**Background**

Stations, hospitals and campuses want hot meals at hours when no kitchen is staffed. An operator with a central kitchen needs an automated noodle vending machine that keeps lidded bowls chilled, heats the chosen one and hands it over with chopsticks. Customers order on a screen and pay by phone, so there is no coin or note unit.

**Goals**

- Hold at least 60 bowls and a wrapped pair of chopsticks for each.
- Keep the stock at 3 to 10 °C in indoor sites of up to 35 °C.
- Hand over a 0.7 kg bowl at 70 °C or more within 6 minutes of payment, without tipping or dropping it.
- Serve the bowl between 800 and 1,300 mm above the floor.
- Let one person with one key restock and clean it from the front.

**Constraints**

- The bowls are polypropylene, 160 mm across the rim, 110 mm across the foot and 75 mm high. A wrapped pair of chopsticks measures 210 x 10 x 5 mm.
- The front carries the operator's 49 inch upright advertising display and 19 inch touch display, both with VESA holes.
- At most 1,500 mm wide, 1,050 mm deep and 2,200 mm high, and 450 kg empty.
- One 220 V, 50 Hz socket of 16 A; at most 3 kW.
- Heating must be impossible while the heated space can be reached. Opening a service door must stop all drives, and nothing may fall. Live parts stay out of customers' reach.
- 200 machines a year at a middling price. The maker is a sheet-metal shop with hand assembly. It can pay for one injection mould, and its press brake lacks the force for sharp folds over the full height of a cabinet.

**Design reasoning**

**Sixty bowls, and a meal at hand height**

The heat settles the most, so I start there. Warming 0.7 kg from 3 to 70 °C, taken as water, needs 0.7 x 4.19 x 67 = 196 kJ. Hot air on about 0.06 m² of bowl, at 30 W/m²K and 80 K, gives 144 W and takes over 20 minutes. A 1,000 W magnetron needs 196 s if the food takes up everything, and 298 s at 66 %. So it is a microwave oven, and a separate relay ends any heating after 5 minutes.

The bowl must come out between 800 and 1,300 mm, which decides where the oven goes. I first try it under a full-width store. At the lowest serving height the oven and its lifting door reach about 1,150 mm, and insulation takes another 50. Of the 2,200 mm allowed, some 930 is left for the store. Cooler and gantry need about 625 of that beyond the shelf spacing, so only two shelves fit: 2 x 7 lanes x 3 bowls = 42. With the oven beside the store I get six shelves of four lanes, three deep, or 72 bowls. The store is 840 mm wide inside and the service bay 412. Bowls travel to the customer at 958 mm.

Lanes are 180 mm apart for the 160 mm bowls, and shelves 190 mm. That leaves 83 mm between a lid and the front lip of the shelf above, for the loader's hand.

**From the lane to the hatch**

Spirals that drop the goods are out for soup. One reaching arm on the lift could replace 24 lane drives, but a rigid arm of 480 mm stroke needs that much aisle instead of 221, and the machine grows to about 1,180 mm deep. A telescopic arm would fit, at the price of a second stage and a gripper. I give each lane its own belt-driven pusher. That makes 4,800 pushers a year, so the one mould goes to them, in acetal. Most other pieces are cut, folded, turned, routed or vacuum formed.

A gantry in the aisle carries a small conveyor. Upper and lower belts share one upright shaft, so the column stays square. At the level of the hatch the conveyor shifts 160 mm sideways through an insulated port, and an arm pushes the bowl up to 220 mm further, onto a grate.

The drives, required against rated:

- Lane: three bowls at a friction of 0.4 need 8 N; 0.2 N m on a pitch radius of 6.4 mm gives 30 N.
- Traverse: 20 kg at 1 m/s² needs 20 N; the stepper gives 100 N, 125 at peak.
- Lift: carriage and bowl, about 6.2 kg, weigh 61 N; 3 N m on 15.9 mm gives 190 N. A power-off brake holds it.
- Side shift and side pusher: one bowl drags with 3 N, and the shift also moves its own sled on rails. They give 80 and 22 N.
- Conveyor: 3 N on an 11 mm radius is 0.03 N m against 0.5.
- Oven and port doors: the heavier weighs about 20 N; the actuators give 50 N.
- Ejector: about 4 N of friction against 30 N. Shutter: about 5 N of weight against 30 N.
- Chopstick roller: two stacks of 4.5 N drag with about 0.1 N m against 0.5.
- Mode stirrer: it only moves air, with 0.2 N m.

The lift's guide bears the worst lever. Even if all 6.2 kg hung 297 mm from the rail, the moment would be 18.1 N m, or 278 N on each of two blocks 65 mm apart. Blocks of this size are rated in kilonewtons. I expect the carriage to sag about 1.2 mm, so it docks 2 mm high and the bowl steps down onto the grate.

**One opening in the oven**

A bowl could enter the oven from the side and leave at the front, but then two doors must be sealed against microwaves. Instead an ejector works both ways. It draws the bowl from the grate back into the oven, and later brings it out again. It is routed from 12 mm polypropylene with its rack in one piece, and stays inside during heating, so nothing passes through the shut door.

The door carries an unbroken choke 30 mm deep, a quarter of the 122 mm wave. The ejector's plastic pinion comes up through a steel sleeve of 16 mm bore and 28 mm length. In air such a sleeve damps 32 dB per diameter, or 56 dB; the plastic stem costs some of that.

The oven stands open while the bowl is served. A primary switch therefore cuts the magnetron's supply, a secondary one drops the timer relay, and a monitor blows the fuse if the primary sticks. The two that carry mains sit behind a folded guard whose slot is 11 mm wide. A small child's finger still fits through, so the live terminals behind it sit in closed push-on connectors under shrunk sleeves, and the single core between the two switches runs in a second sleeve.

Chopsticks lie in single file in two magazines of 46 pairs. A roller with a groove one pair deep takes them out.

**Folding, foam and screens**

At 200 a year, laser-cut and folded sheet needs no dedicated tools. The shell is 1.2 mm steel and the door skins 1.5 mm, welded and powder coated. The full-height folds of shell and door skins get an inside radius of 3 mm, which the brake can manage, and neighbouring sheets stand 5 mm off those corners. Oven and hatch are stainless steel against steam and broth.

The store has about 6.5 m² of wall. With 43 mm of polyurethane at 0.025 W/mK and 32 K across it, some 120 W leaks in, before fans, door openings and the folded steel edge of the cold door, which bridges its foam. Whether a 370 W compressor covers all that isn't shown; its cooling power in air of 35 °C must first be set against the full sum. Plastic strips line the port, so no metal bridges the wall's foam there.

Both displays are screwed to flat bars across welded posts. The right door overlaps the edge of the cold door by 30 mm, so one lock holds both.

Two drag chains feed column and carriage, each shelf has one plug, and the looms cross the door hinges in slack loops. The 24 V for the motors runs through a contactor whose coil is in series with both door switches and the stop button. The lift brake hangs on the same chain. The stirrer runs on mains, so its feed still needs a contact there. Without power, the shutter hangs on its worm gear and the oven and port doors on their actuators; that these hold is to be tested.

**Build and service**

The shell is welded and coated first. Then the port lining goes in and the foam is poured, since neither plastic nor glue would bear the paint oven. Cooler, shelves, gantry and oven module follow from the front, then the electrical plate and the doors. Drip pan and magazines come out to be cleaned. Magnetron and inverter are reached through a cover in the back, so that repair needs the machine pulled out.

**Check against the brief**

- Stock: met, 72 bowls and 92 pairs of 5 mm. Thinner wrapped pairs may come two at a time.
- Size: met, 1,343 x 923 x 1,992 mm over lock, inlet and hinges, without the mains plug.
- Mass: to be weighed. I budget 350 kg, but the pieces add up to nearer 400, which is still under 450.
- 3 to 10 °C at 35 °C: to be tested.
- 70 °C in 6 minutes, without tipping: to be tested. The movements take about 45 s, plus at most 300 s of heating. That leaves 15 s, and if the food takes up less than 66 % of the power, the magnetron must be stronger.
- Serving height: met; the bowl stands at 958 mm and the opening ends at 1,138. The touch display is centred at 1,621 mm, which suits standing customers only.
- Restocking and cleaning from the front: met with one key, except for the oven. Its back wall lies 812 mm behind the hatch front, through a mouth of 201 x 100 mm, so it needs a long-handled tool, yet to be chosen and tried. Plain screws would make the magazines need a screwdriver too, so theirs are knurled M4 ones that turn by hand, in nuts pressed into the magazines' ears. Pushers, shutter and oven door must be driven to their places first, since opening a door cuts their power. The column has no brake on its traverse, so it is pushed aside by hand to reach the lanes behind it.
- Displays: met; both are held by their VESA holes, and the windows show the full picture. A 49 inch 16:9 picture is about 610 x 1,085 mm. A window 1,056 mm long would hide 29 mm of it, so it measures 642 x 1,090, with glass and tape 1,128 mm long behind it. The 19 inch picture, taken as 5:4, is about 302 x 377 mm and its window 306 x 381.
- Supply: met on ratings. Inverter 1,500 W, cooling 425, low-voltage supplies 360 and stirrer 4 make about 2.3 kW.
- Safety: the switch chains are laid out for it, bar the stirrer's feed, and sleeved terminals are meant to protect the small fingers that the guard lets through, which a child's test finger must prove; leakage, interlocks and earthing are to be tested on every machine.
- One mould: met; only the lane pusher is injection moulded.
- The brake's limit: met for the shell bar its roof, the door skins, the right door's latch stile and the shelf posts. The 0.8 mm liners are still to be tried, and so are the roof, the base and the foot channels, whose folds are shorter but have a radius of only their sheet's thickness: 1.2, 2 and 3 mm. Folding force goes roughly with thickness squared over radius, so per metre a latch stile of 2 mm sheet on a 2 mm radius would need 2.7 times that of a door skin, and posts on a 1.5 mm radius twice. Over its whole length, a fold of base or foot channel needs nearly twice the force of a door skin's, and the roof's about 1.15 times; unless the brake has that force, they must get wider radii. The stile therefore has the skins' 1.5 mm sheet and 3 mm radius, and the posts have that radius too, which leaves the latch edge less stiff; how far it bends when pulled has yet to be worked out.
- Price: not costed. The 24 lane drives are the first place to look.

design.py (build123d, millimetres) builds the pieces and their assembly, and ends with product, the parts list, where each made piece names the folder of its shop programs. Part 1 of 7:

FILE: design.py
"""Hot noodle vending machine: a cold store with 24 lanes, a gantry robot, a microwave oven and a serving hatch.

x runs to the right from the left side, y backward from the door faces, z up from the floor.
"""
import math
from functools import cache

from build123d import *


# ================================================================ spans and patterns
CUT = Mode.SUBTRACT
WAY = {"+x": (1, 0, 0), "-x": (-1, 0, 0), "+y": (0, 1, 0), "-y": (0, -1, 0), "+z": (0, 0, 1), "-z": (0, 0, -1)}


def about(middle, size):
    return (middle - size / 2, middle + size / 2)


def onward(start, size):
    return (min(start, start + size), max(start, start + size))


def inset(span, by):
    return (span[0] + by, span[1] - by)


def middle(span):
    return (span[0] + span[1]) / 2


def length(span):
    return span[1] - span[0]


def series(start, pitch, count):
    return [start + pitch * k for k in range(count)]


def grid(us, vs):
    return [(u, v) for u in us for v in vs]


def across(axis, level):
    """The sketch plane square to an axis; its coordinates are the two other axes in the order x, y, z."""
    return {"x": Plane.YZ.offset(level), "y": Plane.XZ.offset(-level), "z": Plane.XY.offset(level)}[axis]


def spot(way, x, y, z, along=None):
    """A place whose own z points the given way, and its own x along."""
    return Plane((x, y, z), x_dir=WAY[along or ("+y" if way[1] == "x" else "+x")], z_dir=WAY[way]).location


def spots(way, level, centres, along=None):
    """A pattern of places on one face; for screws, way points out of the work."""
    k = "xyz".index(way[1])
    return [spot(way, *c[:k], level, *c[k:], along) for c in centres]


def polar(radius, angle, centre=(0, 0)):
    return (centre[0] + radius * math.cos(math.radians(angle)), centre[1] + radius * math.sin(math.radians(angle)))


def on(frames, places):
    return [frame * place for frame in frames for place in places]


def lifted(pattern, by):
    return on(pattern, [Pos(0, 0, by)])


def backs(pattern, wall):
    """The places of nuts behind a wall."""
    return on(pattern, [Pos(0, 0, -wall) * Rot(0, 180, 0)])


# ================================================================ sizes
HERE = [Pos()]
CLEAR = {3: 3.4, 4: 4.5, 5: 5.5, 6: 6.6, 8: 9}
PITCH = {3: 0.5, 4: 0.7, 5: 0.8, 6: 1, 8: 1.25, 20: 2.5}
PILOT, TAPPING_CLEAR = 3.2, 4.8  # for sheet-metal screws of 4.2
CLIP = {3.2: (7, 0.6), 6: (12, 0.7)}
CLINCH = {3: (4.2, 6.3, 1.5), 4: (5.4, 7.9, 2), 5: (6.4, 8.7, 2), 6: (8.7, 11, 4)}  # shank, body, height
NUTS = {3: (5.5, 2.4, 1.5, 4), 4: (7, 3.2, 2.2, 5), 5: (8, 4.7, 2.7, 6.2), 8: (13, 6.8, 4, 9.2), 20: (30, 18, 10, 20)}  # flats; height plain, thin, with nylon ring
SHOULDER = {4: (3, 4, 7, 3, 2), 6: (5, 9.5, 10, 4.5, 3)}  # thread, its length, head, its height, key
SHAFT_FLAT, GROUND_FLAT, BELT_TAKE_UP = 0.5, 0.4, 1.6
WASHER, THICK_WASHER, SHIM = {3: (3.2, 7, 0.5), 4: (4.3, 9, 0.8), 5: (5.3, 10, 1), 6: (6.4, 12, 1.6), 8: (8.4, 16, 1.6)}, (5.3, 15, 2), (8.1, 12, 0.5)
STANDOFF_D, STANDOFF_LONG = 4.2, 8
MODULE, BACKLASH = 1, 0.08

# ---- cabinet
WIDTH, TOP = 1343, 1977
DEPTH, FRONT = 904, 60
BASE_Z, BASE_T, SKIN, RETURN = (105, 140), 2, 1.2, 18
FLOOR, ROOF, REAR = BASE_Z[1], TOP - SKIN, DEPTH - 2 * SKIN
FOOT_IN, FOOT_D, FOOT_THREAD = 63, 75, 20
FOOT_X, FOOT_Y = (FOOT_IN, WIDTH - FOOT_IN), (FOOT_IN, DEPTH - FOOT_IN)
FEET = grid(FOOT_X, FOOT_Y)
CHANNEL_T, CHANNEL_W = 3, 64
STORE_X, STORE_Y, STORE_Z = (45, 885), (FRONT, 854), (350, 1925)
FOAM, SIDE_FOAM, LINER, LINER_LAP = 50, 45, 0.8, 24
FOLD_R, FOLD_ROOM = 3, 5  # the inside radius of the full-height panels, and how far their neighbours stand off those corners
WALL_X, STORE_BOTTOM = STORE_X[1] + SIDE_FOAM, STORE_Z[0] - FOAM
BAY_X = (WALL_X, WIDTH - SKIN)
DECK = 958  # the level on which the bowl travels
PORT_Y, PORT_Z = (98, 320), (DECK - 56, DECK + 86)
PORT = spot("+x", STORE_X[1] + LINER, middle(PORT_Y), middle(PORT_Z))
LINING_T, LINING_DEEP, PORT_GASKET_FREE = 6, 40, 5.5
LOOM_BUSH, PIPE_BUSH, BUSH_D, BUSH_PLAY = (250, 1860), (720, 440), 50, 0.4
DOOR_GROMMET, DRAIN_GROMMET, DRAIN, GROMMET_D = (150, 215), (475, 250), (740, 600), 24
BAY_SHELF_Y, BAY_SHELF_Z, BAY_T = 73.5, 880, 1.5
RISER_X, RISER_Y = (1280, 1342), (850, 902)  # the cable way up the rear corner
COVER_X, COVER_Z, COVER_T = (965, 1265), (190, 520), 0.8
COVER_SCREWS = spots("+y", REAR + SKIN + COVER_T, grid(inset(COVER_X, 10), inset(COVER_Z, 10)))
OVEN_COVER = Pos(0, 0, 1000)  # above the service cover, behind the magnetron
INLET = spot("+y", 1296, REAR + SKIN, 230)
INLET_SCREWS = on([INLET], spots("+z", 3, grid([0], about(0, 42))))
EARTH_STUD, EARTH_LONG = spots("+y", REAR + SKIN, [(1296, 320)]), 16
BACK_VENT = grid(series(985, 20, 14), series(570, 51, 4)) + grid(series(1105, 20, 9), series(925, 51, 5))  # out of the lower bay, into the upper one
BACK_FANS, FAN_VENT = spots("-y", REAR, [(1130, 1840), (1011.5, 1111)]), grid(series(-30, 12, 6), about(0, 50))  # for the bay and for the oven's steam
BASE_VENT = grid(series(975, 16, 21), (125, 176))

# ---- doors
DOOR_T, DOOR_DEEP, DOOR_Z = 1.5, 50, (145, TOP)
CORNER_GAP = 0.2  # between two flanges, filled by their weld
LEFT_X, RIGHT_X = (0, 878.5), (881, WIDTH)
PIVOT, PIVOT_D, DOOR_SWING, DOOR_LIFT = 16, 12, 110, 24
PIVOTS = [(PIVOT, PIVOT), (WIDTH - PIVOT, PIVOT)]
HINGE_W, HINGE_T, PACKER_T, HINGE_BACK = 124, 5, 6, 132
HINGE_BOLTS = [(22, 82), (102, 82), (62, 112)]
HINGE_BLOCK, HINGE_BLOCK_T, HINGE_BUSH_D = 36, 10, 16
HINGE_SIDES = [Pos(), Pos(WIDTH, 0, 2 * (TOP + PACKER_T) + HINGE_T) * Rot(0, 180, 0)]
HINGE_SCREWS = spots("+z", TOP + PACKER_T + HINGE_T, HINGE_BOLTS + [(WIDTH - x, y) for x, y in HINGE_BOLTS])
STAY_DOOR_POSTS, STAY_BASE_POSTS = [(266, 30), (1217, 30)], [(330, 85), (1153, 75)]  # the heavy left door has the longer lever
STAY_Z, STAY_T, POST_D = 151, 3, 8
STAY_POST_FOOT, STAY_PIVOT_FOOT = 40, 32
STAY_SWUNG = [polar(math.dist(post, pivot), math.degrees(math.atan2(post[1] - pivot[1], post[0] - pivot[0])) + swing, pivot)
              for post, pivot, swing in zip(STAY_DOOR_POSTS, PIVOTS, (-DOOR_SWING, DOOR_SWING))]
STAY_SHUT, STAY_OPEN = ([math.dist(a, b) for a, b in zip(posts, STAY_BASE_POSTS)] for posts in (STAY_DOOR_POSTS, STAY_SWUNG))
STAY_ANGLES = [math.degrees(math.atan2(b[1] - a[1], b[0] - a[0])) for a, b in zip(STAY_DOOR_POSTS, STAY_BASE_POSTS)]
POSTER_AT, POSTER_SIZE, POSTER_R = (440, 1283), (642, 1090), 14  # the windows show the full pictures of 610 x 1085 and 302 x 377
GLASS_SIZE, DISPLAY_SIZE, GLASS_T, TAPE_T, DISPLAY_DEEP = (680, 1128), (680, 1100), 4, 1, 34
TOUCH_AT, TOUCH_SIZE, TOUCH_R = (1111, 1621), (306, 381), 6
TOUCH_FRAME = (326, 408)
BAR_Y, BAR_T, BAR_W, SCREEN_POST = DOOR_T + TAPE_T + GLASS_T + DISPLAY_DEEP, 3, 30, (22, 44)
DISPLAY_VESA, TOUCH_VESA, DISPLAY_POSTS, TOUCH_POSTS = 400, 100, 706, 352  # VESA 400 and VESA 100
STILE_X, STILE_W, STILE_Z = (42, 807), 30, (165, 1972)
LATCH_STILE_X, LATCH_STILE_Z = (RIGHT_X[0] + DOOR_T, 906), inset(DOOR_Z, 5)
COLD_DOOR_X, COLD_DOOR_Z, COLD_DOOR_T = (19, 911), (165, 1974), 1
PLUG_X, PLUG_Y, PLUG_Z = (53, 873), (DOOR_DEEP + COLD_DOOR_T, 98), (STORE_Z[0] + 8, STORE_Z[1] - DOOR_LIFT - 3)
GASKET_W, GASKET_FREE, SEAL_W, SEAL_FREE, DISPLAY_GROMMET = 20, 10.5, 16, 12, (120, 215)
TOP_SEAL_X = (COLD_DOOR_X[1] + 2, WIDTH - 2 * PIVOT - 2)  # it ends where the corner of the door swings in
COLD_DOOR_SCREWS = spots("+y", PLUG_Y[0], grid([x + 18 for x in STILE_X], (185, 305, 1962)))
OUTLET_X, FLAP_Z, STICK_Z, OUTLET_R = (973, 1256), (962, 1138), (478, 537), 10
VENT_SLOT, VENT_PITCH = (8, 46), 19.5
VENT = grid(series(913, VENT_PITCH, 9), series(251, 51, 3))
FILTER_AT, FILTER_SIZE, MAGNET = VENT[len(VENT) // 2], (168, 165, 6), (10, 3)
FILTER_MAGNETS = spots("+y", DOOR_T, grid(about(FILTER_AT[0], 7 * VENT_PITCH), about(FILTER_AT[1], 130)))
LOCK_X, LOCK_Z, LOCK_AXIS, LOCK_PROUD = (913, 1026), (808, 858), 993, 6
LOCK = spot("-y", LOCK_AXIS, 0, middle(LOCK_Z))
LOCK_STUDS, LOCK_BARREL, CAM_Y, CAM_T, CAM_THREAD, KEEPER_T = (-66, 24), 26, 56, 5, 11, 3
CAM_CORNERS, CAM_LEAD, CAM_LEAD_ANGLE = [(-51, -9), (13, -13), (13, 13), (-57, 9)], 1.5, 15
FLAP_T, FLAP_LAP, FLAP_PIN_Y, FLAP_PIN_D, FLAP_SWING, STICK_SWING = 1.5, 2, 13, 4, 80, 70
CHEEKS_X, CHEEK_T, EAR_BACK, EAR_Z = (966.5, 1262.5), 1.5, 6, (-32, 4.5)
FLAP_PINS = [Pos(middle(CHEEKS_X), FLAP_PIN_Y, z[1] + 5) for z in (FLAP_Z, STICK_Z)]
FLAP_STOPS = [[pin * Rot(swing, 0, 0) * spot(way, x, EAR_BACK + 3.5, -22) for way, x in zip(("+x", "-x"), about(0, length(CHEEKS_X) - 2 * CHEEK_T))]
              for pin, swing in zip(FLAP_PINS, (FLAP_SWING, STICK_SWING))]
SPRING_WIRE, SPRING_R, SPRING_LEG, SPRING_COILS, SPRING_PITCH, SPRING_X = 1.4, 4, 25, 18, 1.6, 105
COLLAR_Z, FEEDER_Z, FEEDER_DEEP, CASE_FLANGE = (DECK - CHEEK_T, 1165), (454.5, 770), 125, 26
SILL_X, SILL_BACK = inset(OUTLET_X, -2), 64
STRIP_X, STRIP_Z, STRIP_W, STRIP_T, STRIP_HOLES = inset(CHEEKS_X, -15), (475, 1135), 20, 5, (490, 750, 980, 1120)
CASE_Y = DOOR_T + STRIP_T
CASE_SCREWS = spots("+y", CASE_Y + CHEEK_T, grid(STRIP_X, STRIP_HOLES))
FEED_AXIS, FEED_D = (52, 583), 60
FEED_GROOVE, FEED_CUTS = (12, 236), [(0, 6), (-9, 3)]  # place and depth of the groove for one wrapped pair of 10 x 5 x 210, and of the ramp behind it
MAGAZINE_PAIRS, PAIR_T, MAGAZINE_LEAN = 46, 5, 35  # two magazines hold 92 pairs for the 72 bowls
MAGAZINE_X, MAGAZINE_Y, MAGAZINE_Z = (1014, 1232), (-11, 0), onward(FEED_D / 2 + 1, MAGAZINE_PAIRS * PAIR_T)  # inside, about the roller's axis
MAGAZINES = [Pos(0, *FEED_AXIS) * Rot(-lean, 0, 0) for lean in (0, MAGAZINE_LEAN)]
MAGAZINE_T, FINGER_SLOT, MAGAZINE_EAR_Y, MAGAZINE_EAR_Z, MAGAZINE_NOTCH_Z = 1, 44, (-20, 1), (72, 114), 678
KNURLED_SCREW = (4, 8, 12, 8)  # thread, its length, head, its height
MAGAZINE_SCREWS = [s for way, x in zip(("-x", "+x"), CHEEKS_X) for s in spots(way, x, grid([middle(MAGAZINE_EAR_Y)], inset(MAGAZINE_EAR_Z, 10)))]
WIPER_T, WIPER_FREE, WIPER_HELD, WIPER_BAR_T = 3, 12, 16, 2
WIPER_STUDS = spots("+y", MAGAZINE_Y[1], grid(series(middle(MAGAZINE_X) - 99, 66, 4), [MAGAZINE_Z[0] + WIPER_FREE + WIPER_HELD / 2]))
FEED_X = (CHEEKS_X[0] - 3, CHEEKS_X[1] - CHEEK_T - 2.5)
FEED_MOTOR = spot("-x", CHEEKS_X[1], *FEED_AXIS, "+z")
DOOR_SWITCHES = [spot("-x", WALL_X - SKIN, PLUG_Y[0], 250), spot("+x", WALL_X, FEEDER_DEEP, 720)]
DOOR_SWITCH_SCREWS = on(DOOR_SWITCHES, spots("+z", 3, grid([28], about(0, 44))))

# ---- shelves and lanes, each about the front edge of its top face
BOWL_D, BOWL_FOOT, BOWL_H, BOWL_GRAMS, BOWL_ROW = 160, 110, 75, 450, series(425.5, -160.5, 3)
LANE_PITCH, SHELF_PITCH, LANE_STROKE = 180, 190, 480
LANE_X, SHELF_Z = series(230, LANE_PITCH, 4), series(DECK - 2 * SHELF_PITCH, SHELF_PITCH, 6)
SHELF_FRONT, SHELF_LONG, SHELF_T, SHELF_W, SHELF_RIM = 319, 532, 1, 722, 35
SHELF_MID = middle((LANE_X[0], LANE_X[-1]))
DIVIDER_OFF, DIVIDER_H, DIVIDER_T = 61, 13, 0.8  # they leave the foot of a bowl 2 of play each way
SHELVES = [Pos(SHELF_MID, SHELF_FRONT, z) for z in SHELF_Z]
LANES = on(SHELVES, [Pos(x - SHELF_MID, 0, 0) for x in LANE_X])
LANE_SLOT, LANE_WEB, LANE_RAIL_T, LANE_AXIS_Z, LANE_IDLER_Y, LANE_DRIVE_Y = 4, 13, 1.5, -17, 10, 517
PADDLE_Y, PADDLE, PUSHER_LONG, PUSHER_WALL, PUSHER_DRAFT = 494, (70, 45), 26, 3, 0.6
JAW_LONG, JAW_WEB, JAW_TEETH, JAW_TOOTH = 10, (-6, -3.3), series(2, 2, 4), (1.2, 0.7, 0.55)  # tooth: root, tip, height
LANE_SHOULDER, PUSH_SHOULDER, LANE_SPACER, GT2_IDLER = (6, 18), (4, 10), (6.2, 10, 8), (15, 9.5)
SHOE_Z = (-SHELF_T - 0.5, 0.1)  # the gap in which the painted shelf runs
LANE_SWITCH, SWITCH_EAR, SWITCH_SPOUT = Pos(-30, PADDLE_Y + PUSHER_WALL + 11, 0), (-15, 0), 6
LANE_SWITCH_SCREW, SWITCH_BUTTON, BUTTON_SIZE, SWITCH_PRESSED = LANE_SWITCH * Pos(*SWITCH_EAR, 3), (3, 4), (4, 3), 1.5
GT2_D, GT2_BELT, GT2_TURN, GT2_HUB, GT2_SCREW = 12.2, (1.4, 6), 40, 11, -7.5
LANE_BELT_Z = onward(LANE_AXIS_Z + GT2_D / 2, GT2_BELT[0])
LANE_MOTOR = spot("-x", LANE_WEB + LANE_RAIL_T, LANE_DRIVE_Y, LANE_AXIS_Z)
SMALL_MOTOR, SMALL_HOLES = (25, 60, 7, 4, 16), grid(about(0, 17), [0])  # body, length, pilot, shaft, shaft length
LANE_MOTOR_SCREWS = on([LANE_MOTOR], spots("+z", LANE_RAIL_T, SMALL_HOLES))
RUNNER_T, RUNNER_W, RUNNER_GAP, RUNNER_SCREW = 2, 17, 3, (10.5, -16)
RUNNER_FACE = SHELF_W / 2 + RUNNER_GAP
SHELF_SCREWS = spots("-y", 0, grid(about(0, 2 * (RUNNER_FACE - RUNNER_SCREW[0])), [RUNNER_SCREW[1]]))
SHELF_PLUG = spot("+y", -318, SHELF_T, -17)
SHELF_PLUG_SCREWS = spots("-y", 0, grid(about(SHELF_PLUG.position.X, 30), [SHELF_PLUG.position.Z]))
POST_Y, POST_SIZE, POST_T = (415, 810), (STORE_X[1] - SHELF_MID - RUNNER_FACE, 40), 1.5
PROBE = spot("+x", SHELF_MID - RUNNER_FACE, POST_Y[0], 1720, "+z")
DUCT_X, DUCT_Y, DUCT_TOP = (STORE_X[0], 132), (470, 755), 1700

# ---- gantry; column and carriage are drawn about the middle of the carriage's belt
TRAVERSE, LIFT, CARRIAGE_X, CARRIAGE_Z = (220, 780), (553, 1553), LANE_X[1], SHELF_Z[4]
COLUMN, CARRIAGE = [Pos(CARRIAGE_X, 0, 0)], [Pos(CARRIAGE_X, 0, CARRIAGE_Z)]
RAIL = {15: (10, 4.5), 12: (8, 4.5), 9: (6.5, 3.5)}  # MGN rails by width: height, depth of counterbore
BLOCK = {15: (59, 32, 16, 25, 25), 12: (45, 27, 13, 20, 20), 9: (29, 20, 10, 10, 15)}  # length, width, height, holes along, holes across
BLOCK_HOLES, BLOCK_THREAD = {size: grid(about(0, b[3]), about(0, b[4])) for size, b in BLOCK.items()}, {15: 4, 12: 3.5, 9: 3}
BEAM_X, BEAM_Y, BEAM_T, BEAM_FACE = (55, 755), (296, 386), 15, (392, 1761)
UPS = ("+z", "-z")
X_RAIL_X, X_RAIL_Y, X_RAIL_HOLES, X_BLOCK = (90, 710), 310, series(30, 80, 8), -100
X_RAILS = [spot(up, X_RAIL_X[0], X_RAIL_Y, z) for up, z in zip(UPS, BEAM_FACE)]
X_BLOCKS = [spot(up, X_BLOCK, X_RAIL_Y, z) for up, z in zip(UPS, BEAM_FACE)]
X_BELT_Y, X_WHEELS, X_BELT_UP = 358, (85, 733), 44
X_DRIVES, X_IDLERS = ([spot(up, x, X_BELT_Y, z) for up, z in zip(UPS, BEAM_FACE)] for x in X_WHEELS)
IDLER_SLOT = (8.4, 14)  # to tension the belt
HTD_D, HTD_BELT, HTD_WIDE, HTD_FLANGE, HTD_TURN, SHAFT_D = 30.7, (2, 15), 20, 37, 100, 12
HTD_OUT = HTD_D / 2 + HTD_BELT[0]
BEARINGS = {"6001": (12, 17.1, 28, 8), "608": (8, 12.5, 22, 7)}  # bore, inner ring, outside, width
BEARING_GRIP = 0.01
HOUSING_H, HOUSING_FLANGE, HOUSING_HOLES = 12, 4, [polar(22, a) for a in (0, 120, 240)]
HOUSING_SCREWS = on(X_DRIVES, spots("+z", HOUSING_FLANGE, HOUSING_HOLES))
MOUNT_X, MOUNT_Y, MOUNT_HOLES, MOUNT_T, MOUNT_LONG = (190, 640), 350, 32, 2, 90
MOUNT_WASHERS, MOUNT_PLAY_D = [spots(up, z, grid(MOUNT_X, about(MOUNT_Y, MOUNT_HOLES))) for up, z in zip(UPS, BEAM_FACE)], 8  # the beams are lined up in these holes
PEDESTAL_H, BEAM_TOP = BEAM_FACE[0] - BEAM_T - STORE_Z[0], BEAM_FACE[1] + BEAM_T
BRACKETS, BRACKET_T, BRACKET_W, BRACKET_H = spots("+z", BEAM_TOP, grid(MOUNT_X, [MOUNT_Y])), 3, 60, 64  # brackets and hangers are drawn about these places
HANGER_Y, HANGER_Z, HANGER_W, BRACKET_SLOT = (-36, 12), (16, STORE_Z[1] - BEAM_TOP), 80, (CLEAR[6], 15)
HANGER_HOLES = grid(about(0, 32), [42])
HANGER_WASHERS = on(BRACKETS, spots("-y", HANGER_Y[0] - BRACKET_T, HANGER_HOLES))
NEMA, NEMA_PILOT, NEMA_HOLES, NEMA_FLANGE = 57, 38.1, grid(about(0, 47.14), about(0, 47.14)), 5  # NEMA 23
X_MOTOR_T, X_MOTOR_WEB, SHAFT_Z = 4, 122, (386, 1800)
X_MOTOR = spot("-z", X_WHEELS[0], X_BELT_Y, 1822)
X_MOTOR_SCREWS = on([X_MOTOR], spots("-z", -NEMA_FLANGE, NEMA_HOLES))
X_MOTOR_FOOT = spots("+z", BEAM_FACE[1] + BEAM_T + X_MOTOR_T, grid([X_MOTOR_WEB + 22], about(X_BELT_Y, 36)))
COUPLING, COUPLING_SCREWS = Pos(X_WHEELS[0], X_BELT_Y, SHAFT_Z[1]), about(0, 18)
LINK_FLATS = [(1, about(BEAM_FACE[0] + X_BELT_UP, 10)), (-1, about(BEAM_FACE[1] - X_BELT_UP, 10)), (1, about(SHAFT_Z[1] + COUPLING_SCREWS[0], 10))]  # side in y, span
X_BUFFERS = [spots(up, z, grid(inset(X_RAIL_X, -9), [X_RAIL_Y])) for up, z in zip(UPS, BEAM_FACE)]
X_SENSORS = spots("+z", BEAM_FACE[0], grid((135, 695), [334]))
COLUMN_X, COLUMN_Y, COLUMN_Z, COLUMN_WALL = (-167, -137), (212, 272), (412, 1742), (3, 6)
END_T, END_REACH, END_BACK = 4, (488, 1632), 325
END_FACE = COLUMN_X[1] + END_T
END_SCREWS = [spots("+x", END_FACE, grid((222, 252), z)) for z in ((428, 460), (1660, 1725))]
Z_RAIL_Z, Z_RAIL_HOLES, Z_BLOCKS = (490, 1630), series(10, 80, 15), (-25, 40)
Z_RAIL = spot("+x", COLUMN_X[1], middle(COLUMN_Y), Z_RAIL_Z[0], "+z")
Z_BLOCK_AT = spots("+x", COLUMN_X[1], grid([middle(COLUMN_Y)], Z_BLOCKS), "+z")
Z_BELT_Y, Z_WHEELS, Z_BELT_OFF = 292, (450, 1690), 15
Z_IDLER = spot("-x", COLUMN_X[1], Z_BELT_Y, Z_WHEELS[0], "+z")
Z_MOTOR = spot("-x", END_FACE, Z_BELT_Y, Z_WHEELS[1])
Z_MOTOR_SCREWS = on([Z_MOTOR], spots("-z", -NEMA_FLANGE, NEMA_HOLES))
COLUMN_RELIEFS, RELIEF = spots("+x", COLUMN_X[1], [(s.position.Y, s.position.Z) for s in Z_MOTOR_SCREWS if s.position.Y < COLUMN_Y[1]]), (4.5, 2)
Z_BUFFERS = spots("+x", END_FACE, grid([middle(COLUMN_Y)], inset(END_REACH, -9)))
Z_SENSORS = [spot("+x", COLUMN_X[1], 264, z, along) for z, along in ((506, "-z"), (1607, "+z"))]
CLAMP_SIZE, CLAMP_HOLES, X_CLAMP_X = (32, 44, 4), grid(about(0, 24), about(0, 30)), -92  # each holds both ends of an open belt
X_CLAMPS = [spot("-y", X_CLAMP_X, X_BELT_Y - HTD_D / 2, z, "+z") for z in (BEAM_FACE[0] + X_BELT_UP, BEAM_FACE[1] - X_BELT_UP)]
X_CLAMP_SCREWS = on(X_CLAMPS, spots("+z", HTD_BELT[0] + END_T, CLAMP_HOLES))
Z_CLAMP = spot("+y", COLUMN_X[1] - Z_BELT_OFF, Z_BELT_Y + HTD_D / 2, 20)
BUFFER, SENSOR, SENSOR_GRIP, TALL_SENSOR = (15, 11), (28, 10, 9), 4.5, 13
CHAIN_H, CHAIN_WALL, CHAIN_R, CHAIN_LINK, CHAIN_HOLES = 16, 2.5, 48, (20, 24), grid([0], (26, 38))  # drag chains; an end link is its mouth and its lug
X_CHAIN_LONG, Z_CHAIN_LONG = 440, 740  # between the end links
X_CHAIN_W, X_CHAIN_Y, CHAIN_TRAY_X, CHAIN_TRAY_T, CHAIN_ARM_T = 30, 277, (105, 745), 1.5, 2
X_CHAIN_FIXED = spot("+z", 400, X_CHAIN_Y, BEAM_TOP + CHAIN_TRAY_T, "-y")
X_CHAIN_MOVING = spot("+z", -100, X_CHAIN_Y, BEAM_TOP + CHAIN_TRAY_T + 2 * CHAIN_R, "-y")
CHAIN_TRAY_SCREWS = spots("+z", BEAM_TOP + CHAIN_TRAY_T, grid((260, 570), [330]))
CHAIN_ARM_SCREWS = spots("-y", COLUMN_Y[0] - CHAIN_ARM_T, grid([middle(COLUMN_X)], (1700, 1728)))
Z_CHAIN_FIXED = spot("-y", COLUMN_X[0] + CHAIN_H / 2 + 1, COLUMN_Y[0], 1000)
Z_CHAIN_MOVING = spot("-y", Z_CHAIN_FIXED.position.X + 2 * CHAIN_R, COLUMN_Y[0], -124)  # about the carriage

# ---- carriage, about the top of its belt
BOWL_Y, SHIFT, PUSH, PAYLOAD, DOCK_UP = 235, 160, 220, 0.7, 2  # it docks a little high, so the bowl steps down
FIXED_T, FIXED_TOP, FIXED_X, FIXED_Y, FIXED_HIGH = 3, -63, (COLUMN_X[1] + BLOCK[15][2], 96), (112, Z_BELT_Y + HTD_OUT + 3), 72
GUSSET_Y, GUSSET_BACK, GUSSET_DEEP = (COLUMN_Y[0], 272), 10, 40
Z_CLAMP_SCREWS = on([Z_CLAMP], spots("+z", HTD_BELT[0] + FIXED_T, CLAMP_HOLES))
SHIFT_RAIL_X, SHIFT_RAIL_Y, SHIFT_RAIL_HOLES, SHIFT_BLOCK = (-112, 95), (197, 290), (16, 116, 191), -89
SHIFT_RAILS = spots("+z", FIXED_TOP, grid([SHIFT_RAIL_X[0]], SHIFT_RAIL_Y))
SHIFT_BLOCKS = spots("+z", FIXED_TOP, grid([SHIFT_BLOCK], SHIFT_RAIL_Y))
SHIFT_SENSORS = spots("+z", FIXED_TOP, grid((-99, 55), [240]), "-x")  # they see the edges of the moving base, in and out
SLED_T, SLED_X, SLED_Y, SLED_NECK, SLED_WALL, SLED_RIM = 2, (-167, 99), (106, 314), (-112, 190), 54, 24
SLED_BOTTOM = FIXED_TOP + BLOCK[12][2]
SLED_FLOOR, SLED_FACE = SLED_BOTTOM + SLED_T, SLED_Y[0] + SLED_T
TEETH, PINION_FACE, PINION_HUB, PINION_BORE = 26, 8, (16, 7), 6
PINION_R = MODULE * TEETH / 2
PINION_SCREW = spot("+y", 0, PINION_BORE / 2 - SHAFT_FLAT + 5, PINION_FACE + PINION_HUB[1] / 2)
MID_MOTOR, MID_HOLES = (28, 65, 14, 6, 18), grid([0], about(0, 22))  # body, length, pilot, shaft, shaft length
SCREW_Y, SCREW_Z, SCREW_LEAD, SCREW_END, GEAR_PLATE_X, PLATE_T = 128, -33, 8, 92, -100, 3
SCREW_BUSH = (14, 9, 10, 4.9)  # collar, its length, spigot, its length
LEAD_SCREW = spot("-x", GEAR_PLATE_X, SCREW_Y, SCREW_Z, "-y")
SHIFT_MOTOR = spot("-x", GEAR_PLATE_X, SCREW_Y + 2 * PINION_R, SCREW_Z)
SHIFT_TURN = Rot(0, 0, 180 + 180 / TEETH)
NUT_X, NUT_FLANGE, NUT_HOLES = 77, (22, 3.5), grid([0], about(0, 16))
LEAD_NUT = spot("+x", NUT_X, SCREW_Y, SCREW_Z)
NUT_SCREWS = on([LEAD_NUT], spots("+z", NUT_FLANGE[1], NUT_HOLES))
ROLLER_D, ROLLER_Y, ROLLER_X, FLAT_BELT, AXLE_D, STUB_LONG = 20, (182, 303), (-61, 63.5), (1, 120), 8, 20
ROLLER_Z, CONVEYOR_X, CONVEYOR_Y = -FLAT_BELT[0] - ROLLER_D / 2, (-64, 64), (169, SLED_Y[1] - 2 * SLED_T)
BELT_MID, BELT_GUIDE_X, BELT_GUIDE, ROLLER_GROOVE, ROLLER_BUSH_D = 1, 55, (4, 2.6, 2.4), (4.5, 14.6), 10  # the V strip under the belt: root, tip, height
BELT_MOTOR = spot("+x", CONVEYOR_X[0] - SLED_T, ROLLER_Y[0], ROLLER_Z)
AXLE_SCREWS = spots("+x", CONVEYOR_X[1] + SLED_T, grid(ROLLER_Y, [ROLLER_Z])) + spots("-x", CONVEYOR_X[0] - SLED_T, [(ROLLER_Y[1], ROLLER_Z)])
GRUB_IN, DECK_SCREWS = 7, spots("+z", SLED_FLOOR + SLED_T, grid([84], (222, 262)))
PUSH_RAIL_X, PUSH_RAIL_Z, PUSH_RAIL_HOLES, PUSH_BLOCK = (-158, 97), 26, series(7.5, 60, 5), -141
PUSH_RAIL = spot("+y", PUSH_RAIL_X[0], SLED_FACE, PUSH_RAIL_Z)
PUSH_BLOCK_AT = spot("+y", PUSH_BLOCK, SLED_FACE, PUSH_RAIL_Z)
PUSH_WHEELS, PUSH_BELT_Z, PUSH_BELT_OFF, PUSH_PLATE_Y = (-152, 90), -4, 5, 125
PUSH_MOTOR = spot("-y", PUSH_WHEELS[0], PUSH_PLATE_Y + PLATE_T, PUSH_BELT_Z, "+z")
ARM_T, ARM_Y, ARM_Z, ARM_FACE, ARM_END = 2.5, SLED_FACE + BLOCK[9][2], (10, 55), -76, 285
PUSH_CLAMP = spot("+y", PUSH_BLOCK, ARM_Y, 9)
PUSH_SENSORS = spots("+y", SLED_FACE, grid((-140, 72), [45]), "-x")  # they see the edges of the arm, back and out
CARRIAGE_EYE = spot("+x", FIXED_X[0] + FIXED_T, 290, 55)
JUNCTION, JUNCTION_HOLES = spot("+z", -140, 172, SLED_FLOOR), grid(about(0, 36), [0])

# ---- hatch, oven and their doors
PICKUP_X, EJECT, GATE_LIFT, SHUTTER_LIFT = TRAVERSE[1] + SHIFT + PUSH - 5, 350, 150, 180
COOK_AT = (PICKUP_X, BOWL_Y + EJECT)
SERVE = EJECT - 20  # the hot bowl stops short of where it came in, with its rim 14 outside the sweep of the push flap
HATCH_T, HATCH_Y, HATCH_X, HATCH_Z, HATCH_EAR = 1.5, BAY_SHELF_Y - 1.5, (939, 1321), (855, 1330), (964, 1378)
HATCH_HOLE_X, HATCH_HOLE_Z = (968, 1261), (DECK, FLAP_Z[1])
HATCH_SCREWS = spots("-y", HATCH_Y, grid((1060, 1180, 1300), [866]))
OVEN_Y, OVEN_FRONT_X, OVEN_FRONT_TOP = 490, (963.5, 1322), 1530
GRATE_X, GRATE_BACK, GRATE_RIM, WELL_X = (965, 1315), 452, 34, TRAVERSE[1] + SHIFT + SLED_X[1] + 2
GRATE_LEDGE = (PORT_Y[1] + 10, GRATE_BACK)
GRATE_SCREW_Z = DECK - 26
GRATE_SCREWS = (spots("-y", HATCH_Y, grid((1000, 1250), [GRATE_SCREW_Z])) + spots("-x", GRATE_X[0] - HATCH_T, [(425, GRATE_SCREW_Z)])
                + spots("+x", GRATE_X[1] + HATCH_T, grid((160, 425), [GRATE_SCREW_Z])))
DRIP_X, DRIP_Y, DRIP_Z = (969, 1290), (52, OVEN_Y - 4), onward(BAY_SHELF_Z + HATCH_T, 14)
DRIP_PAN, DRIP_PAN_AT = (length(DRIP_X), length(DRIP_Y), length(DRIP_Z)), Pos(middle(DRIP_X), middle(DRIP_Y), DRIP_Z[0])
PAN_T, PAN_RIM, PAN_DRAFT, PAN_CORNER, PAN_FLOOR_R, PAN_MOUTH_R = 1.5, 7, 5, 15, 6, 3  # of both formed pans
HOOD_X, HOOD_TOP = (GRATE_X[0], 1271.5), 1151.5
HOOD_SCREWS = spots("-y", HATCH_Y, grid((1050, 1130, 1210), [HOOD_TOP + 11]))
CAVITY_X, CAVITY_Y, CAVITY_Z, CAVITY_T = (1060, 1286), (OVEN_Y + HATCH_T, 884), (DECK - 20, DECK + 200), 1
CAVITY_TOP, MOUTH_X, MOUTH_Z, SUMP_LAP = CAVITY_Z[1] + CAVITY_T, (1064, 1265), (DECK, DECK + 100), about(DECK, 20)
GLASS_FLOOR, BEARER_X, BEARER_W = ((1066, 1248), (493, 881), onward(DECK, -4)), (1080, 1228), 12
SPOUT, SPOUT_TUBE, SPOUT_R, SPOUT_Z, SPOUT_END = (1120, 525), (10, 1), 15, 907, OVEN_Y - 20
PERFORATION, STEAM_HOLES, AIR_HOLES = 4, grid(series(785, 7, 12), series(1085, 7, 9)), grid(series(540, 7, 12), series(1085, 7, 9))  # they pass air and no microwaves
STEAM_X, STEAM_Y, STEAM_Z = (OVEN_FRONT_X[0], CAVITY_X[0] - CAVITY_T), (770, 882), (1063.5, CAVITY_Z[1])
STEAM_PROBE = spot("-y", 1005, STEAM_Y[0], 1110)
CRADLE_T, CRADLE_FINGER, CRADLE_FLARE, CRADLE_Y, CRADLE_R, CRADLE_ROOT_R = 12, 1095, (20, 8), about(COOK_AT[1], 160), 64, 6
CRADLE_LEAD = 1.5  # a chamfer round the underside, which rides over the sill of the oven and the edge of its floor
RACK_MODULE, RACK_X, RACK_PITCH_X, RACK_Y = 1.5, 1230, 1246, inset(CAVITY_Y, 4)
KEY_X, KEY_DEEP, KEY_FLARE, TONGUE_Z = about(1236.75, 2.5), 5.5, (10, 6), DECK + CRADLE_T - 3.5
OVEN_GUIDE_T, OVEN_GUIDE_TOP, HATCH_GUIDE_Y, HATCH_GUIDE_TOP = 2, DECK + 20, (135, GRATE_BACK - 4), DECK + 19
WORM_BOX, WORM_SHAFT, WORM_HOLES = ((-15, 31), 32, 22), 22, grid((-9, 24), about(0, 18))
EJECT_TEETH, STEM_D, STEM_PLAY, STEM_Z, SLEEVE_D, SLEEVE_Z = 18, 16, 0.2, (4, 52.5), 20, (23, 51)  # heights above the motor's face
EJECT_R = RACK_MODULE * EJECT_TEETH / 2
EJECT_MOTOR = spot("+z", RACK_PITCH_X + EJECT_R, 512, DECK - 52, "+y")
STEM_SCREW, STEM_BORE = spot("+y", 0, PINION_BORE / 2 - SHAFT_FLAT + 5, 12), WORM_SHAFT - STEM_Z[0] + 1
EJECT_BRACKET_X = about(EJECT_MOTOR.position.X, 68)
EJECT_BRACKET_SCREWS = spots("-y", OVEN_Y, grid(inset(EJECT_BRACKET_X, 8), [892]))
WAVEGUIDE_Y, WAVEGUIDE, FEED_HOLE = (555, 755), (86, 43), (80, 44)  # WR340
MICA = (100, 64, 0.4)
OVEN_DECK_X, OVEN_DECK_Y, OVEN_DECK_T = (975, 1250), (640, 830), 2
OVEN_DECK_Z = CAVITY_TOP + CAVITY_T + WAVEGUIDE[1]
STIRRER, STIRRER_HOLES, STIRRER_SHAFT, STIRRER_SQUARE = Pos(*COOK_AT, OVEN_DECK_Z), grid(about(0, 62), [0]), (10, 66), 6
VANE_R, VANE_W, VANE_TIP, VANE_T = 76, 36, 20, 1.5
VANE = STIRRER * Pos(0, 0, -STIRRER_SHAFT[1] - VANE_T)
CUT_OUT, CUT_OUT_HOLES = Pos(1240, 590, CAVITY_TOP), grid([0], about(0, 32))
STUD_FEET = on([STIRRER], spots("+z", 0, STIRRER_HOLES)) + on([CUT_OUT], spots("+z", 0, CUT_OUT_HOLES))
MAGNETRON = Pos(PICKUP_X, 735, OVEN_DECK_Z + OVEN_DECK_T)
MAGNETRON_BODY, MAGNETRON_HOLES, ANTENNA_D = (80, 94, 70), grid(about(0, 114), about(0, 35)), 30
INVERTER, INVERTER_HOLES = Pos(1032, 735, OVEN_DECK_Z + OVEN_DECK_T), grid(about(0, 80), about(0, 170))
FAN, FAN_SIZE, FAN_HOLES = spot("+x", OVEN_DECK_X[1], 735, OVEN_DECK_Z + 58), (92, 25), grid(about(0, 82.5), about(0, 82.5))
OVEN_DECK_HOLES = [hole for unit, drilled in ((MAGNETRON, MAGNETRON_HOLES), (INVERTER, INVERTER_HOLES), (FAN, FAN_HOLES)) for hole in on([unit], spots("+z", 0, drilled))]
SHROUD_W, SHROUD_H, SHROUD_FOOT = 104, 106, 18
SHROUD_SCREWS = on([MAGNETRON], spots("+z", CAVITY_T, grid([65], about(0, SHROUD_W + SHROUD_FOOT))))
GATE_T, GATE_H, GATE_PLAY, GATE_TONGUE = 2, 160, 0.3, (40, 35)
GUIDE_LONG, SHUTTER_GUIDE_LONG, GUIDE_W, GUIDE_LAP, GUIDE_END = 320, 388, 20, 8, 20
GUIDE_T, SHUTTER_OFF = 8, 2.5
PORT_GATE, PORT_GATE_W = spot("+x", WALL_X, middle(PORT_Y), PORT_Z[1] + 1 - GATE_LIFT, "+y"), 250
OVEN_GATE, OVEN_GATE_W = spot("-y", middle(MOUTH_X), OVEN_Y, DECK - 25, "+x"), 289
SHUTTER, SHUTTER_W, SHUTTER_H = spot("-y", 1129, HATCH_Y, DECK - 8, "+x"), 354, 235
CHOKE_DEEP, CHOKE_W, CHOKE_MARGIN, PORT_FOAM = 30, 12, 2, 25
CHOKE_Z = inset(onward(OVEN_GATE.position.Z, GATE_H), CHOKE_MARGIN)
RAM_EYE, RAM_LONG, RAM_OFF, RAM_THICK, RAM_POST_D = GATE_H + 20, 405, 20, 14, 25
RAM_POST_H = RAM_OFF - RAM_THICK / 2
ROD_EYE = RAM_THICK - 2 * (GATE_PLAY + GATE_T)
SHUTTER_MOTOR = spot("-y", 1272, HATCH_Y + HATCH_T, 1168, "+z")
SHUTTER_RACK, SHUTTER_RACK_HOLES = (12, 200), (-170, -90, -10)
SHUTTER_RACK_AT = spot("-y", SHUTTER_MOTOR.position.X + PINION_R, HATCH_Y - SHUTTER_OFF - GATE_PLAY - GATE_T, SHUTTER_MOTOR.position.Z, "-x")
SHUTTER_RACK_SCREWS = on([SHUTTER_RACK_AT], spots("+z", PINION_FACE, grid([-6.5], [-y for y in SHUTTER_RACK_HOLES])))
SHUTTER_TOP = SHUTTER.position.Z + SHUTTER_H
SHUTTER_EYES = spots("+y", HATCH_Y + HATCH_T, [(1000, SHUTTER_TOP - 7), (957, SHUTTER_TOP + SHUTTER_LIFT - 14)], "+z")  # they see its top edge, shut and open
INTERLOCK_SIZE, INTERLOCK_HOLES, PLUNGER_AT, PLUNGER_TOP, PLUNGER_PRESSED = (28, 16, 10), [(-11.1, -5.15), (11.1, 5.15)], (-6, 5), 12, 2.5
INTERLOCK_SEATS = spots("-y", OVEN_Y, [(985, CHOKE_Z[1] - PLUNGER_TOP), (1285, CHOKE_Z[0] - PLUNGER_TOP)])
INTERLOCKS = on(INTERLOCK_SEATS[:1], [Pos(), Pos(0, 0, INTERLOCK_SIZE[2])]) + INTERLOCK_SEATS[1:]  # primary and monitor under the striker, secondary under the choke
STRIKER_X, STRIKER_Y, STRIKER_H, STRIKER_NECK = (972, 1075), (462, OVEN_Y - 2), 16, 8
GUARD_X, GUARD_Y, GUARD_Z = (OVEN_FRONT_X[0], 1022), (GRATE_BACK + 2, OVEN_Y - GUIDE_T), (OVEN_GATE.position.Z - GUIDE_LAP, 1150)
GUARD_SIDE, GUARD_PLAY = onward(1005, HATCH_T), 1.5
HATCH_EYE = Pos(PICKUP_X, BOWL_Y, HOOD_TOP)
OVEN_EYES = spots("+y", CAVITY_Y[1] + HATCH_T, [(PICKUP_X - 10, DECK + 40), (RACK_X - 8, DECK + 5)])  # for the bowl and for the rack
RACK_EYE = spot("+x", HOOD_X[1], RACK_Y[0] - EJECT + 14, DECK + 8, "-y")
CHUTE, CHUTE_LONG = Pos(middle(CHEEKS_X), 60, FEEDER_Z[0] + 2.6) * Rot(47, 0, 0), 91
FLAP_EYES = spots("-x", CHEEKS_X[0], [(30, 1050), (40, 975)], "+z")  # for the flap, and a light barrier in front of the shutter
STOCK_EYE = spot("+y", middle(CHEEKS_X), FEEDER_DEEP, 660)  # sees the last dozen pairs of the rear magazine

# ---- cooling
TRAY_X, TRAY_Y, TRAY_H, TRAY_T, TRAY_FOOT = (972, 1288), (220, 800), 22, 1.5, 24
TRAY_SCREWS = spots("+z", FLOOR + TRAY_T, grid(inset(TRAY_X, -13), inset(TRAY_Y, 30)))
CONDENSER, CONDENSER_HOLES = Pos(middle(TRAY_X), 270, FLOOR + TRAY_H), grid(about(0, 260), (-38, 105))
CONDENSER_SIZE, BULKHEAD_Y, BULKHEAD_T, BULKHEAD_GROMMET = (300, 290), 300, 0.8, (958, DOOR_GROMMET[1])
COMPRESSOR, COMPRESSOR_HOLES = Pos(middle(TRAY_X), 630, FLOOR + TRAY_H), grid(about(0, 230), about(0, 100))
EVAPORATOR, EVAPORATOR_FEET = Pos(420, middle(DUCT_Y), STORE_Z[0] + PEDESTAL_H), about(0, 300)
EVAPORATOR_SIZE = (550, 250, 148)
EVAPORATOR_HOLES = grid(about(0, MOUNT_HOLES), [0])
EVAPORATOR_MOUNTS = [EVAPORATOR * Pos(x, y, 0) for x, y in zip(EVAPORATOR_FEET + (0,), (-148, -148, 148))]
WATER_PAN, WATER_PAN_AT = (280, 125, 60), Pos(middle(TRAY_X), DRAIN_GROMMET[0], FLOOR + TRAY_H)
DRIER, DRIER_SIZE, DRIER_FOOT = Pos(1080, 765, FLOOR + TRAY_H), (19, 100), (0, 18)

# ---- electrical plate
PANEL_X, PANEL_Y, PANEL_Z, PANEL_T = (966, 1306), 330, (1335, 1950), 1.5
PANEL = spot("-y", PANEL_X[0], PANEL_Y, PANEL_Z[0])
PANEL_SIZE, ANGLE_W, ANGLE_HOLE = (length(PANEL_X), length(PANEL_Z)), 60, 48
PANEL_SCREWS = spots("-y", PANEL_Y, grid(inset(BAY_X, ANGLE_HOLE), inset(PANEL_Z, 12)))
DIN_AT, DIN_LONG, DIN_HOLES = Pos(PANEL_SIZE[0] / 2, 525, 0), 325, grid(about(0, 280), [0])  # DIN rail 35 x 7.5
DIN_UNITS = {"Terminal block": (24, 30, 60, 45), "Cooling relay": (52, 22, 80, 65), "Oven timer": (76, 22, 80, 65), "12 V supply": (109, 40, 125, 113), "24 V supply": (163, 63, 125, 113),
             "Contactor": (219, 45, 80, 85), "Mains filter": (266, 45, 90, 60), "Breaker": (309, 36, 85, 70)}  # place, width, height, depth
BOXES = {"Stepper drive": ((30, 72), 34, 100, 76), "Screen computer": ((155,), 110, 100, 30), "Modem": ((240,), 50, 90, 25), "Stop button": ((302,), 64, 64, 50)}
BOX_LEVEL, EAR_T = 385, 2
DRIVER_SIZE, CONTROLLER_SIZE, BOARD_T, BOARD_EDGE = (150, 80), (220, 100), 1.6, 5
BOARD_UP = STANDOFF_LONG - PANEL_T
DRIVERS = spots("+z", BOARD_UP, grid((88, 252), (170, 265)))
CONTROLLER = Pos(PANEL_SIZE[0] / 2, 68, BOARD_UP)
DRIVER_HOLES, CONTROLLER_HOLES = (grid(about(0, w - 2 * BOARD_EDGE) + (0,), about(0, h - 2 * BOARD_EDGE)) for w, h in (DRIVER_SIZE, CONTROLLER_SIZE))
BOARD_SCREWS = on(DRIVERS, spots("+z", BOARD_T, DRIVER_HOLES)) + on([CONTROLLER], spots("+z", BOARD_T, CONTROLLER_HOLES))
DRIVER_PLUGS = {"power": (-58, -32), "bus": (54, -24), "motors A": (-36, 30), "motors B": (36, 30)}
PLUG_PITCH = 3  # Micro-Fit
CONTROLLER_PLUGS = {"power": (-88, 42), "coils": (-50, 38), "stop": (-14, 38), "steppers": (22, 38), "bus": (54, 38), "computer": (84, 38),
                    "store": (-70, -38), "hatch": (-22, -38), "door": (68, -38)}
BOX_SCREWS = spots("+z", EAR_T, [c for xs, _, high, _ in BOXES.values() for c in grid(xs, about(BOX_LEVEL, high + 14))])

# ================================================================ features
def block(x, y, z, mode=Mode.ADD):
    with Locations((x[0], y[0], z[0])):
        Box(length(x), length(y), length(z), align=Align.MIN, mode=mode)


def patterned(sketch, axis, span, centres, mode):
    """Extrudes one sketch along an axis at each of the centres; the cutters of a field of holes run out a little."""
    if mode == CUT and len(centres) > 8:
        span = inset(span, -0.1)
    plane = across(axis, span[0])
    one = Solid.extrude(plane * sketch.face(), Vector(WAY["+" + axis]) * length(span))
    add([one.moved(Location(plane.x_dir * u + plane.y_dir * v)) for u, v in centres], mode=mode)


def pads(axis, span, centres, w, h, r=0, mode=Mode.ADD):
    with BuildSketch() as s:
        RectangleRounded(w, h, r) if r else Rectangle(w, h)
    patterned(s.sketch, axis, span, centres, mode)


def windows(axis, span, centres, w, h, r=0):
    pads(axis, span, centres, w, h, r, CUT)


def slots(axis, span, centres, d, travel):
    """Holes drawn out along the sketch's first axis."""
    with BuildSketch() as s:
        SlotCenterToCenter(travel, d)
    patterned(s.sketch, axis, span, centres, CUT)


def window(axis, span, u, v, r=0):
    pads(axis, span, [(middle(u), middle(v))], length(u), length(v), r, CUT)


def rounds(axis, span, centres, d, mode=Mode.ADD):
    with BuildSketch() as s:
        Circle(d / 2)
    patterned(s.sketch, axis, span, centres, mode)


def bores(axis, span, centres, d):
    rounds(axis, span, centres, d, CUT)


def prism(axis, span, corners, r=0, mode=Mode.ADD):
    with BuildSketch(across(axis, span[0])) as s:
        Polygon(*corners, align=None)
        if r:
            fillet(s.vertices(), r)
    extrude(s.sketch, length(span), dir=WAY["+" + axis], mode=mode)


def holes(pattern, d, depth=12, above=0):
    """The holes under a pattern of screws."""
    with Locations(*lifted(pattern, above)):
        Cylinder(d / 2, depth + above, align=(Align.CENTER, Align.CENTER, Align.MAX), mode=CUT)


def turned(*profile, mode=Mode.ADD):
    """Revolves corners (diameter, z) about z."""
    with BuildSketch(Plane.XZ) as s:
        Polygon(*[(d / 2, z) for d, z in profile], align=None)
    revolve(s.sketch, Axis.Z, mode=mode)


def folded(t, *walls, r=None):
    """Sheet of thickness t with square bends of inside radius r, or t if none is given.

    A wall is (x, y, z): two spans, and one number, where its thickness begins. Each wall is bent from the first
    earlier one whose edge it shares; where that one runs on past the bend, the corner gets its relief.
    A wall that shares no edge only widens one in its own plane.
    """
    outer = (r or t) + t
    thin = [next(k for k in range(3) if not isinstance(wall[k], tuple)) for wall in walls]
    slabs = [[onward(v, t) if k == n else v for k, v in enumerate(wall)] for wall, n in zip(walls, thin)]
    solid = lambda s: Solid.make_box(*map(length, s), Plane([v[0] for v in s]))
    flats, bends = [solid(s) for s in slabs], []
    for j in range(1, len(walls)):
        shared = lambda i: [(max(p[0], q[0]), min(p[1], q[1])) for p, q in zip(slabs[i], slabs[j])]
        i = next((i for i in range(j) if thin[i] != thin[j] and all(length(s) > t - 1e-6 for s in shared(i))), None)
        if i is None:
            continue
        corner, a, b = shared(i), thin[i], thin[j]
        c = 3 - a - b
        way = {a: math.copysign(1, middle(slabs[j][a]) - middle(corner[a])), b: math.copysign(1, middle(slabs[i][b]) - middle(corner[b]))}
        edge = {k: corner[k][way[k] < 0] for k in (a, b)}
        zone = lambda run, deep: solid([run if k == c else onward(edge[k], way[k] * deep) for k in range(3)])
        for n in (i, j):
            flats[n] = flats[n].cut(zone(corner[c], outer))
            for end, out in ((0, -1), (1, 1)):
                left = out * (slabs[n][c][end] - corner[c][end])
                if left > 1e-6:
                    wide, deep = (left, outer) if left < 2 * outer + 2 else (max(t, 1) + 0.5, outer + t / 2)
                    flats[n] = flats[n].cut(zone(onward(corner[c][end], out * wide), deep))
        axis = Plane([corner[c][0] if k == c else edge[k] + way[k] * outer for k in range(3)], z_dir=WAY["+" + "xyz"[c]])
        tube = Solid.make_cylinder(outer, length(corner[c]), axis).cut(Solid.make_cylinder(r or t, length(corner[c]), axis))
        bends += tube.intersect(zone(corner[c], outer)).solids()
    add([s for flat in flats for s in flat.solids()] + bends)


def pan(t, x, y, z, floor, *sides, r=None):
    """An open box of that outside size: the floor ("-z" is the low face in z) and the sides bent up from it."""
    size, outer = dict(x=x, y=y, z=z), (r or t) + t
    level = lambda face: size[face[1]][0] if face[0] == "-" else size[face[1]][1] - t
    run = lambda k: (size[k][0] + outer * ("-" + k in sides), size[k][1] - outer * ("+" + k in sides))
    folded(t, tuple(level(floor) if k == floor[1] else size[k] for k in "xyz"),
           *[tuple(level(side) if k == side[1] else size[k] if k == floor[1] else run(k) for k in "xyz") for side in sides], r=r)


def belt_loop(span, d, thick, wide):
    """A belt round two wheels of diameter d, at the origin and span along x; its width lies about z = 0."""
    with BuildSketch() as s:
        with Locations((span / 2, 0)):
            SlotCenterToCenter(span, d + 2 * thick)
            SlotCenterToCenter(span, d, mode=CUT)
    extrude(s.sketch, wide / 2, both=True)


def tooth_outline(teeth, module):
    """Involute teeth of 20 degrees, one of them on +x."""
    pitch_r, pressure = module * teeth / 2, math.radians(20)
    base_r, root_r, tip_r = pitch_r * math.cos(pressure), pitch_r - 1.25 * module, pitch_r + module
    involute = lambda a: math.tan(a) - a
    half = lambda r: math.degrees((math.pi * module / 2 - BACKLASH) / (2 * pitch_r) + involute(pressure) - involute(math.acos(min(base_r / r, 1))))
    edges = []
    for mid in series(0, 360 / teeth, teeth):
        for side in (-1, 1):
            flank = [polar(r, mid + side * half(r)) for r in (root_r, base_r, pitch_r, tip_r)]
            edges += [Edge.make_line(*flank[:2]), Edge.make_three_point_arc(*flank[1:])]
        edges.append(Edge.make_line(polar(tip_r, mid - half(tip_r)), polar(tip_r, mid + half(tip_r))))
        edges.append(Edge.make_line(polar(root_r, mid + half(root_r)), polar(root_r, mid + 360 / teeth - half(root_r))))
    return Face(Wire(edges))


def rack_gaps(pitch_x, run, mesh_y, z, module):
    """Cuts rack teeth that point to +x along y, with one gap at mesh_y."""
    step, slope = math.pi * module, math.tan(math.radians(20))
    half = lambda rise: step / 4 + BACKLASH / 2 + rise * slope
    gaps = [mesh_y + k * step for k in range(math.floor((run[0] - mesh_y) / step), math.ceil((run[1] - mesh_y) / step) + 1)]
    with BuildSketch() as s:
        Polygon(*[(rise, side * half(rise)) for rise, side in ((-1.25 * module, -1), (1.1 * module, -1), (1.1 * module, 1), (-1.25 * module, 1))], align=None)
    patterned(s.sketch, "z", z, grid([pitch_x], gaps), CUT)


# ================================================================ standard parts
@cache
def make_button_screw(d, long):
    """ISO 7380."""
    head, high, key = {3: (5.7, 1.65, 2), 4: (7.6, 2.2, 2.5), 5: (9.5, 2.75, 3), 6: (10.5, 3.3, 4), 8: (14, 4.4, 5)}[d]
    with BuildPart() as p:
        turned((0, -long), (0.78 * d, -long), (d, 0.12 * d - long), (d, 0), (head, 0), (head, 0.15 * high), (0.9 * head, 0.4 * high), (0.4 * head, high), (0, high))
        with BuildSketch(Plane.XY.offset(high)):
            RegularPolygon(key / 2, 6, major_radius=False)
        extrude(amount=-0.6 * high, mode=CUT)
    return p.part


@cache
def make_cap_screw(d, long):
    """ISO 4762."""
    head, key = {3: (5.5, 2.5), 4: (7, 3), 5: (8.5, 4), 6: (10, 5), 8: (13, 6)}[d]
    with BuildPart() as p:
        turned((0, -long), (0.78 * d, -long), (d, 0.12 * d - long), (d, 0), (head, 0), (head, 0.9 * d), (0.9 * head, d), (0, d))
        with BuildSketch(Plane.XY.offset(d)):
            RegularPolygon(key / 2, 6, major_radius=False)
        extrude(amount=-0.55 * d, mode=CUT)
    return p.part


@cache
def make_tapping_screw(long=9.5):
    """Pan head, 4.2."""
    with BuildPart() as p:
        turned((0, -long), (0.8, -long), (4.2, 3.4 - long), (4.2, 0), (8, 0), (8, 2), (5.2, 3.5), (0, 3.5))
    return p.part
